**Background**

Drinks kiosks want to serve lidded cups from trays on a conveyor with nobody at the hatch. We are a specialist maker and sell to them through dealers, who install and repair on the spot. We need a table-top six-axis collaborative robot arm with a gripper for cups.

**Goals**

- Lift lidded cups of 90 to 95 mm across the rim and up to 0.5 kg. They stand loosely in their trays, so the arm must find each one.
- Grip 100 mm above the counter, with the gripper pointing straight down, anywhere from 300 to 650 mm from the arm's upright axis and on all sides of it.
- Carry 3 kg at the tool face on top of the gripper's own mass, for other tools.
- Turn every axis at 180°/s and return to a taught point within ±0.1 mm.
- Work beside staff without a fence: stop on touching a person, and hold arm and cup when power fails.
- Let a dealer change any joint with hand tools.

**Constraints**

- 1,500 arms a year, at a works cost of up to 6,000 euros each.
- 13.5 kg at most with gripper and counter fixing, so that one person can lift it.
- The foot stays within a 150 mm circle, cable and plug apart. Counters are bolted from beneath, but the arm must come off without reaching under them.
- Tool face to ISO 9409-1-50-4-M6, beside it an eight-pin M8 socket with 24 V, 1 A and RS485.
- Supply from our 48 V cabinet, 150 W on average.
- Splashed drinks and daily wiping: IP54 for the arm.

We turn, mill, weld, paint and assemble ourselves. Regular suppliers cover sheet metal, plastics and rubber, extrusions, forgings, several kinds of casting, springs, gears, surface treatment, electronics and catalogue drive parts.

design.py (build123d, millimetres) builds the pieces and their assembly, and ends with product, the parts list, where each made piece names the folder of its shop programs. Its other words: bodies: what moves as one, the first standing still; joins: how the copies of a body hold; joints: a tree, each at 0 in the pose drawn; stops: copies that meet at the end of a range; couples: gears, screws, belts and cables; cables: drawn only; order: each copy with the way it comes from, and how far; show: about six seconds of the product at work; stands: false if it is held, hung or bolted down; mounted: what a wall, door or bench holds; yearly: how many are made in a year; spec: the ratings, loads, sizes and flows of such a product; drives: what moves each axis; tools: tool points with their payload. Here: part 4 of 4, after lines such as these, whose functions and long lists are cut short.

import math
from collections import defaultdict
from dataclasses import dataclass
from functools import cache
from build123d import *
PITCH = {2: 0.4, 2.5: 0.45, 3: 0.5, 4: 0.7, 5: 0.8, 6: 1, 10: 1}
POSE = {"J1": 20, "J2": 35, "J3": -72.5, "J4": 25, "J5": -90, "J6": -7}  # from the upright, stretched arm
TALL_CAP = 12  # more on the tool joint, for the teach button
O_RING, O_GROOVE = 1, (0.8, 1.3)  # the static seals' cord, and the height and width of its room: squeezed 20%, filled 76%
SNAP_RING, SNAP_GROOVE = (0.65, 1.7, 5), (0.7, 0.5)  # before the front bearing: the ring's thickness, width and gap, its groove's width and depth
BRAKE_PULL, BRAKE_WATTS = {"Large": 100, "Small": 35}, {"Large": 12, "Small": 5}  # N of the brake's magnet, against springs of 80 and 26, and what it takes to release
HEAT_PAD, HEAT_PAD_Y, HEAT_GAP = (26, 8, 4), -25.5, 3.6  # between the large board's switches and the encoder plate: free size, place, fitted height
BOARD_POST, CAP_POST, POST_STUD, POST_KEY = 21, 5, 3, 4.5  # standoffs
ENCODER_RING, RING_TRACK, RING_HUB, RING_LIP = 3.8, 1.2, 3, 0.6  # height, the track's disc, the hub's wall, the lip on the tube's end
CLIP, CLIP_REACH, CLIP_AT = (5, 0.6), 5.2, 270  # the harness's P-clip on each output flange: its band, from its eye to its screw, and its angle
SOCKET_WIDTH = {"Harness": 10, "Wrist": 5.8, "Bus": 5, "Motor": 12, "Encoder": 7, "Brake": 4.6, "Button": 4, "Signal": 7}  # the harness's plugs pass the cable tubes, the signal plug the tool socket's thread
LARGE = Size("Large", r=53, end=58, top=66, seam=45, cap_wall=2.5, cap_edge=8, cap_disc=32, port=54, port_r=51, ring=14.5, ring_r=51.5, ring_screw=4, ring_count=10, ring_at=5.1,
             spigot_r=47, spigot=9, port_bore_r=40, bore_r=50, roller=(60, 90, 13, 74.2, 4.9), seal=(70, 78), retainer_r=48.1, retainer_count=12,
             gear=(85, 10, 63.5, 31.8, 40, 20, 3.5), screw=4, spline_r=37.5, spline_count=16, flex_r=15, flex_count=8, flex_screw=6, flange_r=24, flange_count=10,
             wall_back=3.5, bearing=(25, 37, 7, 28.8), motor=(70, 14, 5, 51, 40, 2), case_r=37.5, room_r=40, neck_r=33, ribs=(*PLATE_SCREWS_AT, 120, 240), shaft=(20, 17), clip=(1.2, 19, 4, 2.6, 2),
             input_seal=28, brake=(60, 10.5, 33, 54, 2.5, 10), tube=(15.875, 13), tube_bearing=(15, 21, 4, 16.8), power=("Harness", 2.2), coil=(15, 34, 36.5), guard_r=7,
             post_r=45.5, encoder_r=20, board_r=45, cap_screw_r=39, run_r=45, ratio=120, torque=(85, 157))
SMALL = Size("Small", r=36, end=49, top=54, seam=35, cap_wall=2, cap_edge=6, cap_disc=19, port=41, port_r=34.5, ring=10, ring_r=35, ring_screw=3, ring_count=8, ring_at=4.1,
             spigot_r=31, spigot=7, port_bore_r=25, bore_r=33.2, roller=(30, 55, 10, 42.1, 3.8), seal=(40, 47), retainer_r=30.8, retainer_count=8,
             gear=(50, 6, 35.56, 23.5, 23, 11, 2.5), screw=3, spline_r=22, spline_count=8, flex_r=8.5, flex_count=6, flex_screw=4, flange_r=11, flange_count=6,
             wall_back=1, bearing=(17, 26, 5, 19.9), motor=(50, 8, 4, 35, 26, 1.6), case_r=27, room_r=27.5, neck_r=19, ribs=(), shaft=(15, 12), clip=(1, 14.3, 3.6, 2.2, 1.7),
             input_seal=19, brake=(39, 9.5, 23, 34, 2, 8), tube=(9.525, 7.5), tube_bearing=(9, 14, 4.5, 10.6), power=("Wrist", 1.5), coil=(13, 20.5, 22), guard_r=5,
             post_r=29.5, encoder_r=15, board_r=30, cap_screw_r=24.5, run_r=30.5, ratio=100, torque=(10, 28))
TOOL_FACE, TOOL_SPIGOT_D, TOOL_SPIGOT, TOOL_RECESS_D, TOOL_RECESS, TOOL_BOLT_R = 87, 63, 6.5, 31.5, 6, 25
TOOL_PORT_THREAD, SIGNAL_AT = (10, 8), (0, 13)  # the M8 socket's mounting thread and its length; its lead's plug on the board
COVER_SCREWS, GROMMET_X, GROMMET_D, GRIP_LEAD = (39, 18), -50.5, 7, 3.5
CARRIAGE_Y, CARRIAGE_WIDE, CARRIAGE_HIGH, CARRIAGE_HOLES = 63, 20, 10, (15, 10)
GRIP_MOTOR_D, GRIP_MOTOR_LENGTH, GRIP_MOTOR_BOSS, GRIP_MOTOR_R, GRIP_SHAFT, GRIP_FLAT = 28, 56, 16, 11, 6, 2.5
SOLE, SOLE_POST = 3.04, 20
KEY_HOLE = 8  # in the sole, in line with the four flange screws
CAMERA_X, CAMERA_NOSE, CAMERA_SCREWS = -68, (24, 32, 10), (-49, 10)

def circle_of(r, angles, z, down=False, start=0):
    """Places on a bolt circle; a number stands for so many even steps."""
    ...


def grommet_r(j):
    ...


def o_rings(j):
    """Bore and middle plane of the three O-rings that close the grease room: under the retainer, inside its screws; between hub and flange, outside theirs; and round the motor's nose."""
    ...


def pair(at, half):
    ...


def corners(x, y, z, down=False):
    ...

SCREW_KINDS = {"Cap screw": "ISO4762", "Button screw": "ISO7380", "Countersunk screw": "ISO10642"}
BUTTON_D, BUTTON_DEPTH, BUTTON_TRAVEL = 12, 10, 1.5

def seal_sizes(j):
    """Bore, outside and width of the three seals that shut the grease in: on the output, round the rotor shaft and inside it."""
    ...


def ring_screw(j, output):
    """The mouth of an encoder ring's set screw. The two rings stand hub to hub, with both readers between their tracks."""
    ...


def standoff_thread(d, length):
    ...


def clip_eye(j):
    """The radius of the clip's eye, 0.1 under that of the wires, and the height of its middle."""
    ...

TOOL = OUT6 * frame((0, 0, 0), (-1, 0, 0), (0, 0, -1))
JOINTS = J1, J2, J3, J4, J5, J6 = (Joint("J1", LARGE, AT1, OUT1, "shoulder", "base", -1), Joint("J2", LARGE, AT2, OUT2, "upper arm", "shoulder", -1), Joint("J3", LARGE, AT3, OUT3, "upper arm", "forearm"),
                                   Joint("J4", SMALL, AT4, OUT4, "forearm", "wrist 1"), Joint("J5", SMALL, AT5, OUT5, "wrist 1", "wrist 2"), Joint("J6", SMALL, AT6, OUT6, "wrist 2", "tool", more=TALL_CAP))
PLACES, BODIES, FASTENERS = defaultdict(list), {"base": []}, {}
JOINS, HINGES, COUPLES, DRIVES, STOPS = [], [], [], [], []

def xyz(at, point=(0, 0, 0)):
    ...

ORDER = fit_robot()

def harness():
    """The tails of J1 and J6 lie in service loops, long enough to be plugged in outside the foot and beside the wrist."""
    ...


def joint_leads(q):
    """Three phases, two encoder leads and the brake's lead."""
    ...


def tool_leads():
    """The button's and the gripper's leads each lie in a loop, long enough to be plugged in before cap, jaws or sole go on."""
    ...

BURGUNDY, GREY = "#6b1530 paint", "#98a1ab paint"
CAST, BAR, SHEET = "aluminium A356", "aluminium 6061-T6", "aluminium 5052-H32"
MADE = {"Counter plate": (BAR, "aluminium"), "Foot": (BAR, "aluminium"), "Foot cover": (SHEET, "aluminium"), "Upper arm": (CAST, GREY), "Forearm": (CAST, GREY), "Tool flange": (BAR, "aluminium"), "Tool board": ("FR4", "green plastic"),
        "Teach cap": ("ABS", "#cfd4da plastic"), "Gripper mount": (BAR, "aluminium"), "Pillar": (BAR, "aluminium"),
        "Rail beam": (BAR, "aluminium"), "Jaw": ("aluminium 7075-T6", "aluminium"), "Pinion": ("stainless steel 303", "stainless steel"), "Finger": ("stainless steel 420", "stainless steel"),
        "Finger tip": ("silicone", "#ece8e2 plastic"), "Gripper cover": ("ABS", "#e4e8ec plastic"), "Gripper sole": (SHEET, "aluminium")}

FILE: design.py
MADE_IN_TWO_SIZES = {"housing": (CAST, BURGUNDY), "cap": ("ABS", "#cfd4da plastic"), "cap gasket": ("foam", "#b4bac2 plastic"), "spigot gasket": ("foam", "#b4bac2 plastic"), "rotor spacer": ("stainless steel 420", "ground steel"),
                     "output flange": (BAR, "aluminium"), "gap ring": ("PTFE", "#cfd4da plastic"), "output hub": ("aluminium 7075-T6", "aluminium"), "cable tube": (BAR, "aluminium"), "bearing retainer": (BAR, "aluminium"), "clamp ring": ("stainless steel 304", "stainless steel"),
                     "rotor shaft": ("stainless steel 303", "stainless steel"), "grease sleeve": ("PP", "white plastic"), "motor plate": (BAR, "aluminium"),
                     "encoder plate": (BAR, "aluminium"), "drive board": ("FR4", "green plastic"), "motor case": (BAR, "aluminium")}
MADE |= {f"{j.name} {piece}": how for j in (LARGE, SMALL) for piece, how in MADE_IN_TWO_SIZES.items()}


def bought(name, material, finish, grams, threads=(), **more):
    return {"bought": name, "material": material, "finish": finish, "grams": grams, **({"threads": list(threads)} if threads else {}), **more}


def thread(d, at, depth, male=False, pitch=None):
    return {"male": male, "d": d, "pitch": pitch or PITCH[d], "from": xyz(at), "to": xyz(at, (0, 0, -depth))}


def standoff(d, length, stud, grams):
    return bought(f"hexagon standoff M{d} x {length}, male and female", "steel", "zinc steel", grams, [thread(d, Location(), stud, male=True), thread(d, Pos(0, 0, length), standoff_thread(d, length))])


def joint_parts(j, motor, gear, roller, ball, tube_ball, preload, brake, grams):
    gear = f"strain wave reducer, high-torque cup component set {gear} with hollow wave generator (D bore), {j.ratio} to 1"
    motor = f"frameless torque motor {j.motor[0]} x {j.motor[1]}, bore {j.motor[4]}, 48 V, {motor}"
    roller = "crossed roller bearing {} x {} x {}, split outer ring, sealed, ".format(*j.roller) + roller
    brake = f"thin spring-applied brake {j.brake[0]} x {j.brake[1]} with D hub, released by its solenoid, 48 V, {BRAKE_WATTS[j.name]} W (a quarter to hold), {brake}"
    tube_ball = "thin-section ball bearing {}, {} x {} x {}, shielded".format(tube_ball, *j.tube_bearing)
    ring = f"magnetic encoder ring {2 * j.encoder_r} with hub, axial track, "
    parts = {"stator": (motor, "laminated silicon steel", "steel"), "windings": (motor, "copper, potted", "copper"), "rotor magnets": (motor, "steel ring with neodymium magnets", "nickel"),
             "circular spline": (gear, "cast iron", "grey steel"), "flexspline": (gear, "alloy steel", "bright steel"), "wave generator": (gear, "bearing steel", "bright steel"),
             "roller bearing outer ring": (roller, "bearing steel", "ground steel"), "roller bearing inner ring": (roller, "bearing steel", "ground steel"),
             "tube bearing outer ring": (tube_ball, "bearing steel", "ground steel"), "tube bearing inner ring": (tube_ball, "bearing steel", "ground steel"),
             "brake magnet": (brake, "steel and copper", "zinc steel"), "brake armature": (brake, "steel", "nickel"), "brake disc": (brake, "steel with friction linings", "blackened steel"),
             "motor encoder ring": (ring + "absolute 17 bit", "aluminium with a magnetised track", "black plastic"),
             "output encoder ring": (ring + "absolute 18 bit", "aluminium with a magnetised track", "black plastic"),
             "circlip": (f"external circlip DIN 471 {j.shaft[0]} x {j.clip[0]}", "spring steel", "blackened steel"),
             "bearing spring": (f"wave spring washer for bearing {ball}, {preload} N", "spring steel", "blackened steel"),
             "harness grommet": (f"flared nylon cable bush for a {2 * grommet_r(j)} mm hole", "PA6", "white plastic"),
             "tube guard": (f"nylon edge bush for a {2 * j.guard_r} mm hole", "PA6", "white plastic"), "board tie": ("cable tie 2.5 x 100", "PA6", "black plastic"),
             "harness clip": (f"miniature nylon P-clip {2 * clip_eye(j)[0]:.1f} mm, {CLIP[0]} wide, M2.5", "PA6", "black plastic"),
             "retaining ring": (f"internal flat-wire retaining ring, light series, {j.bearing[1]} x {SNAP_RING[0]}", "spring steel", "blackened steel"),
             **{kind: ("rotary shaft seal {} x {} x {}, NBR".format(*sizes), "rubber NBR", "black rubber") for kind, sizes in seal_sizes(j).items()}}
    more = {**{piece: {"flexible": True} for piece in ("circlip", "retaining ring", "bearing spring")},
            **{f"{side} encoder ring": {"threads": [thread(2, ring_screw(j, side == "output"), RING_HUB)]} for side in ("motor", "output")}}
    return ({f"{j.name} {piece}": bought(*part, g, **more.get(piece, {})) for (piece, part), g in zip(parts.items(), grams, strict=True)}
            | {f"{j.name} rotor bearing {ring} ring": {"bought": f"BEARING {ball}"} for ring in ("inner", "outer")}
            | {f"{j.name} {kind}": {"bought": f"ORING {bore}x{O_RING}", "material": "rubber NBR"} for kind, (bore, _) in o_rings(j).items()})


BUTTON = "panel push button 12 mm, short body, momentary, 2 A"
SERVO = "brushless planetary servo gear motor 28 mm with driver, encoder and spring-applied brake, 24 V, 60 rpm, 0.6 N m"
GUIDE = "profile rail and carriage miniature 9, 52 long, 1.86 kN"
CONNECTORS = {"Harness": "2 pole power {}, 60 V, 20 A, 40 A peak", "Wrist": "2 pole power {}, 60 V, 12 A, 20 A peak", "Bus": "4 pole {}, pitch 2, 60 V, 3 A", "Motor": "3 pole {}, 60 V, 15 A, 30 A peak",
              "Encoder": "6 pole {}, pitch 2, 60 V, 2 A", "Brake": "2 pole {}, pitch 2, 60 V, 2 A", "Button": "narrow 2 pole {}, pitch 2, 60 V, 1 A", "Signal": "8 pole {}, pitch 1.5, 60 V, 2 A"}
BOUGHT = {**joint_parts(LARGE, "1.0 N m, 9.5 A, 3600 rpm", 25, "24.3 kN", 6805, 6702, 25, "1.0 N m",
                        (125, 110, 77, 210, 84, 110, 173, 127, 2.2, 1.3, 105, 21, 14, 4.5, 4.5, 1.3, 0.7, 1, 0.2, 0.2, 0.1, 1, 3, 1.6, 0.7)),
          **joint_parts(SMALL, "0.25 N m, 3.4 A, 3000 rpm", 14, "8.4 kN", 6803, 679, 15, "0.2 N m",
                        (39.6, 43, 24, 45, 18, 24, 70.7, 49.3, 1.3, 0.7, 41, 8, 6, 2.8, 2.8, 0.7, 0.4, 0.6, 0.1, 0.2, 0.1, 0.7, 1.6, 0.9, 0.4)),
          "Motor encoder reader": bought("magnetic encoder reader, absolute 17 bit, 3.3 V", "potted board", "black plastic", 1.5),
          "Output encoder reader": bought("magnetic encoder reader, absolute 18 bit, with battery-free turn counter, 3.3 V", "potted board", "blue plastic", 1.5),
          "Heat pad": bought("thermal gap pad {} x {} x {}, self-adhesive, 5 W/m K".format(*HEAT_PAD), "silicone rubber", "light blue rubber", 2.5),
          "Board standoff": standoff(2.5, BOARD_POST, POST_STUD, 2.8), "Cap standoff": standoff(2.5, CAP_POST, 6, 1), "Tall cap standoff": standoff(2.5, CAP_POST + TALL_CAP, 6, 3.1),
          "Sole standoff": standoff(3, SOLE_POST, 6, 3.9),
          **{f"{kind} {end}": bought("keyed latching " + name.format(what), "PA6 with brass contacts", f"{colour} plastic", SOCKET_WIDTH[kind] / 20)
             for kind, name in CONNECTORS.items() for end, what, colour in (("socket", "board socket", "black"), ("plug", "cable plug", "white"))},
          "Teach button body": bought(BUTTON, "stainless steel 304", "stainless steel", 4, [thread(BUTTON_D, Location(), BUTTON_DEPTH, male=True, pitch=0.75)]),
          "Teach button key": bought(BUTTON, "stainless steel 304", "stainless steel", 0.8),
          "Teach button nut": bought("panel nut M12 x 0.75", "brass", "nickel", 1.1, [thread(BUTTON_D, Location(), 3, pitch=0.75)]),
          "Cabinet inlet": bought("rectangular panel inlet with its gasket, 2 power and 4 signal poles, latching sockets at its back, 48 V, 40 A, IP65", "zinc die casting", "grey paint", 40),
          "Cabinet plug": bought("rectangular cable hood with lever and gland, 48 V, 40 A, IP65", "zinc die casting", "grey paint", 90),
          "Tool socket": bought("circular panel socket M8, 8 pins, with leads and sealed M10 x 1 mounting thread, 30 V, 1.5 A", "brass", "nickel", 5, [thread(TOOL_PORT_THREAD[0], Location(), TOOL_PORT_THREAD[1], male=True)]),
          "Tool plug": bought("circular cable plug M8, 8 pins, angled, 30 V, 1.5 A", "TPU and brass", "black plastic", 8),
          "Grommet": bought(f"slit rubber grommet for a {GROMMET_D} mm hole", "rubber", "black rubber", 0.3),
          "Key hole plug": bought(f"snap-in hole plug for an {KEY_HOLE} mm hole", "LDPE", "grey plastic", 0.2),
          "Gripper motor": bought(SERVO, "steel and aluminium", "black paint", 160, [thread(3, at, 5) for at in circle_of(GRIP_MOTOR_R, 4, 0, start=45)]),
          "Gripper motor shaft": bought(SERVO, "steel C45", "steel", 5.3), "Rail": bought(GUIDE, "bearing steel", "ground steel", 20),
          "Carriage": bought(GUIDE, "bearing steel", "ground steel", 16, [thread(3, at, 3) for at in corners(CARRIAGE_HOLES[0] / 2, CARRIAGE_HOLES[1] / 2, CARRIAGE_HIGH)]),
          "Camera": bought("smart camera, 24 V, 3 W, RS485", "aluminium", "black paint", 70, [thread(3, at, 6) for at in pair(Pos(CAMERA_SCREWS[0], 0), CAMERA_SCREWS[1])]),
          "Sealing washer": bought("sealing washer for M2.5, 5 x 0.6", "rubber EPDM", "black rubber", 0.02),
          "Soft set screw": bought("set screw M2 x 3 with nylon tip", "stainless steel 304", "stainless steel", 0.05, [thread(2, Location(), 3, male=True)]),
          "Set screw": {"bought": "ISO4026 M4x4"}, "Set screw M2x3": {"bought": "ISO4026 M2x3"}, **{f"Dowel {size}": {"bought": f"ISO2338 {size}"} for size in ("3x6", "3x8", "3x10", "4x10", "6x12")},
          **{name: {"bought": f"{SCREW_KINDS[kind]} M{d}x{length}", **({} if kind == "Cap screw" else {"finish": "zinc steel"})} for name, (kind, d, length) in FASTENERS.items()}}
ABOVE_CUP, AT_CUP = {"J2": -45, "J3": -7.5, "J4": -25}, {"J2": -55, "J3": -22.5, "J4": -50}

product = {
    "name": "Six-axis collaborative arm with cup gripper",
    "yearly": 1500,
    "pieces": {name: {"folder": name.lower().replace(" ", "_"), "material": material, "finish": finish} for name, (material, finish) in MADE.items()} | BOUGHT,
    "bodies": BODIES, "joins": JOINS, "joints": HINGES, "couples": COUPLES, "stops": STOPS, "drives": DRIVES,
    "tools": [{"on": "Tool flange-1", "at": xyz(TOOL, (0, 0, TOOL_FACE)), "payload_kg": 3}],  # counted on top of the gripper's own mass
    # Motor rail, 48 V, 20 A, 40 A for 2 s: from the cabinet, which holds its fuse and the braking resistor, by the inlet and the harness (red, black; 1.5 mm2 up to J4, then 0.75)
    #   to the six drive boards and the tool board in turn. All six motors at their rated torque and full speed take 33 A; the planner holds the sum under 40.
    # Control rail, 48 V, 2 A, fused in the cabinet and again with 1 A on each board: by the blue lead's third core. Only this rail feeds brakes, gate drivers and controllers; a coasting motor can't.
    # Stop: the drives brake the arm, and a two-channel timer in the cabinet then opens both rails. With the control rail open the gates are dead and the brakes close, whatever a controller does.
    # CAN: from the cabinet by the blue lead's twisted pair, which the metal arm screens; each board has its crystal and transceiver, and the tool board ends the bus.
    # Motors: 9.5 A, limited at 17 A (J1 to J3), and 3.4 A, limited at 6 A (J4 to J6), from the three half bridges of their own board, by the motor plug and three phase wires.
    # Brakes: 0.25 A and 0.1 A from the control rail, by a low-side switch that the controller reads back, the brake plug and the orange lead; without power their springs close them.
    # 12 V, 0.3 A on each board: gate drivers. 3.3 V, 0.3 A: controller; both encoder readers and the teach button on J6, each by its own plug and a grey lead.
    # 24 V, 1 A and RS485: from the tool board, behind its own fuse and with a TVS array on the pair, by the M8 socket and the black lead to the gripper's servo, and on to the camera. Without power the servo's brake keeps the grip.
    # Tool outputs: two low-side switches of 0.5 A on that rail, each with its own current limit, heat cut-out, freewheel diode and pull-down.
    # The harness is loose, fine-stranded ETFE cores with no screen or jacket. They are held only at each board's tie and each output's clip, and the twist loop between these takes the joint's travel.
    "cables": [*harness(), *[wire for q in JOINTS for wire in joint_leads(q)], *tool_leads()],
    "order": ORDER,
    "show": [{"move": {**ABOVE_CUP, "J1": -25, "J6": 7}, "seconds": 1.2}, {"move": AT_CUP, "seconds": 0.7}, {"move": {"gripper": 130}, "seconds": 0.5}, {"move": ABOVE_CUP, "seconds": 0.7},
             {"move": {"J1": 50, "J6": 82}, "seconds": 1.2}, {"move": AT_CUP, "seconds": 0.7}, {"move": {"gripper": 0}, "seconds": 0.5},
             {"move": {"J1": 20, "J2": -15, "J3": 0, "J4": 0, "J5": 45}, "seconds": 1}, {"move": {name: 0 for name in POSE}, "seconds": 1}],
    "stands": False, "mounted": ["Counter plate-1"],
    "spec": {"grams": 13500, "volts": 48, "watts": 150,
             "ip": 54,  # of the arm; the gripper is open at its fingers' slots
             "mates": [["Tool flange-1", "PCD 50"], ["Foot-1", "PCD 115"]]},
}
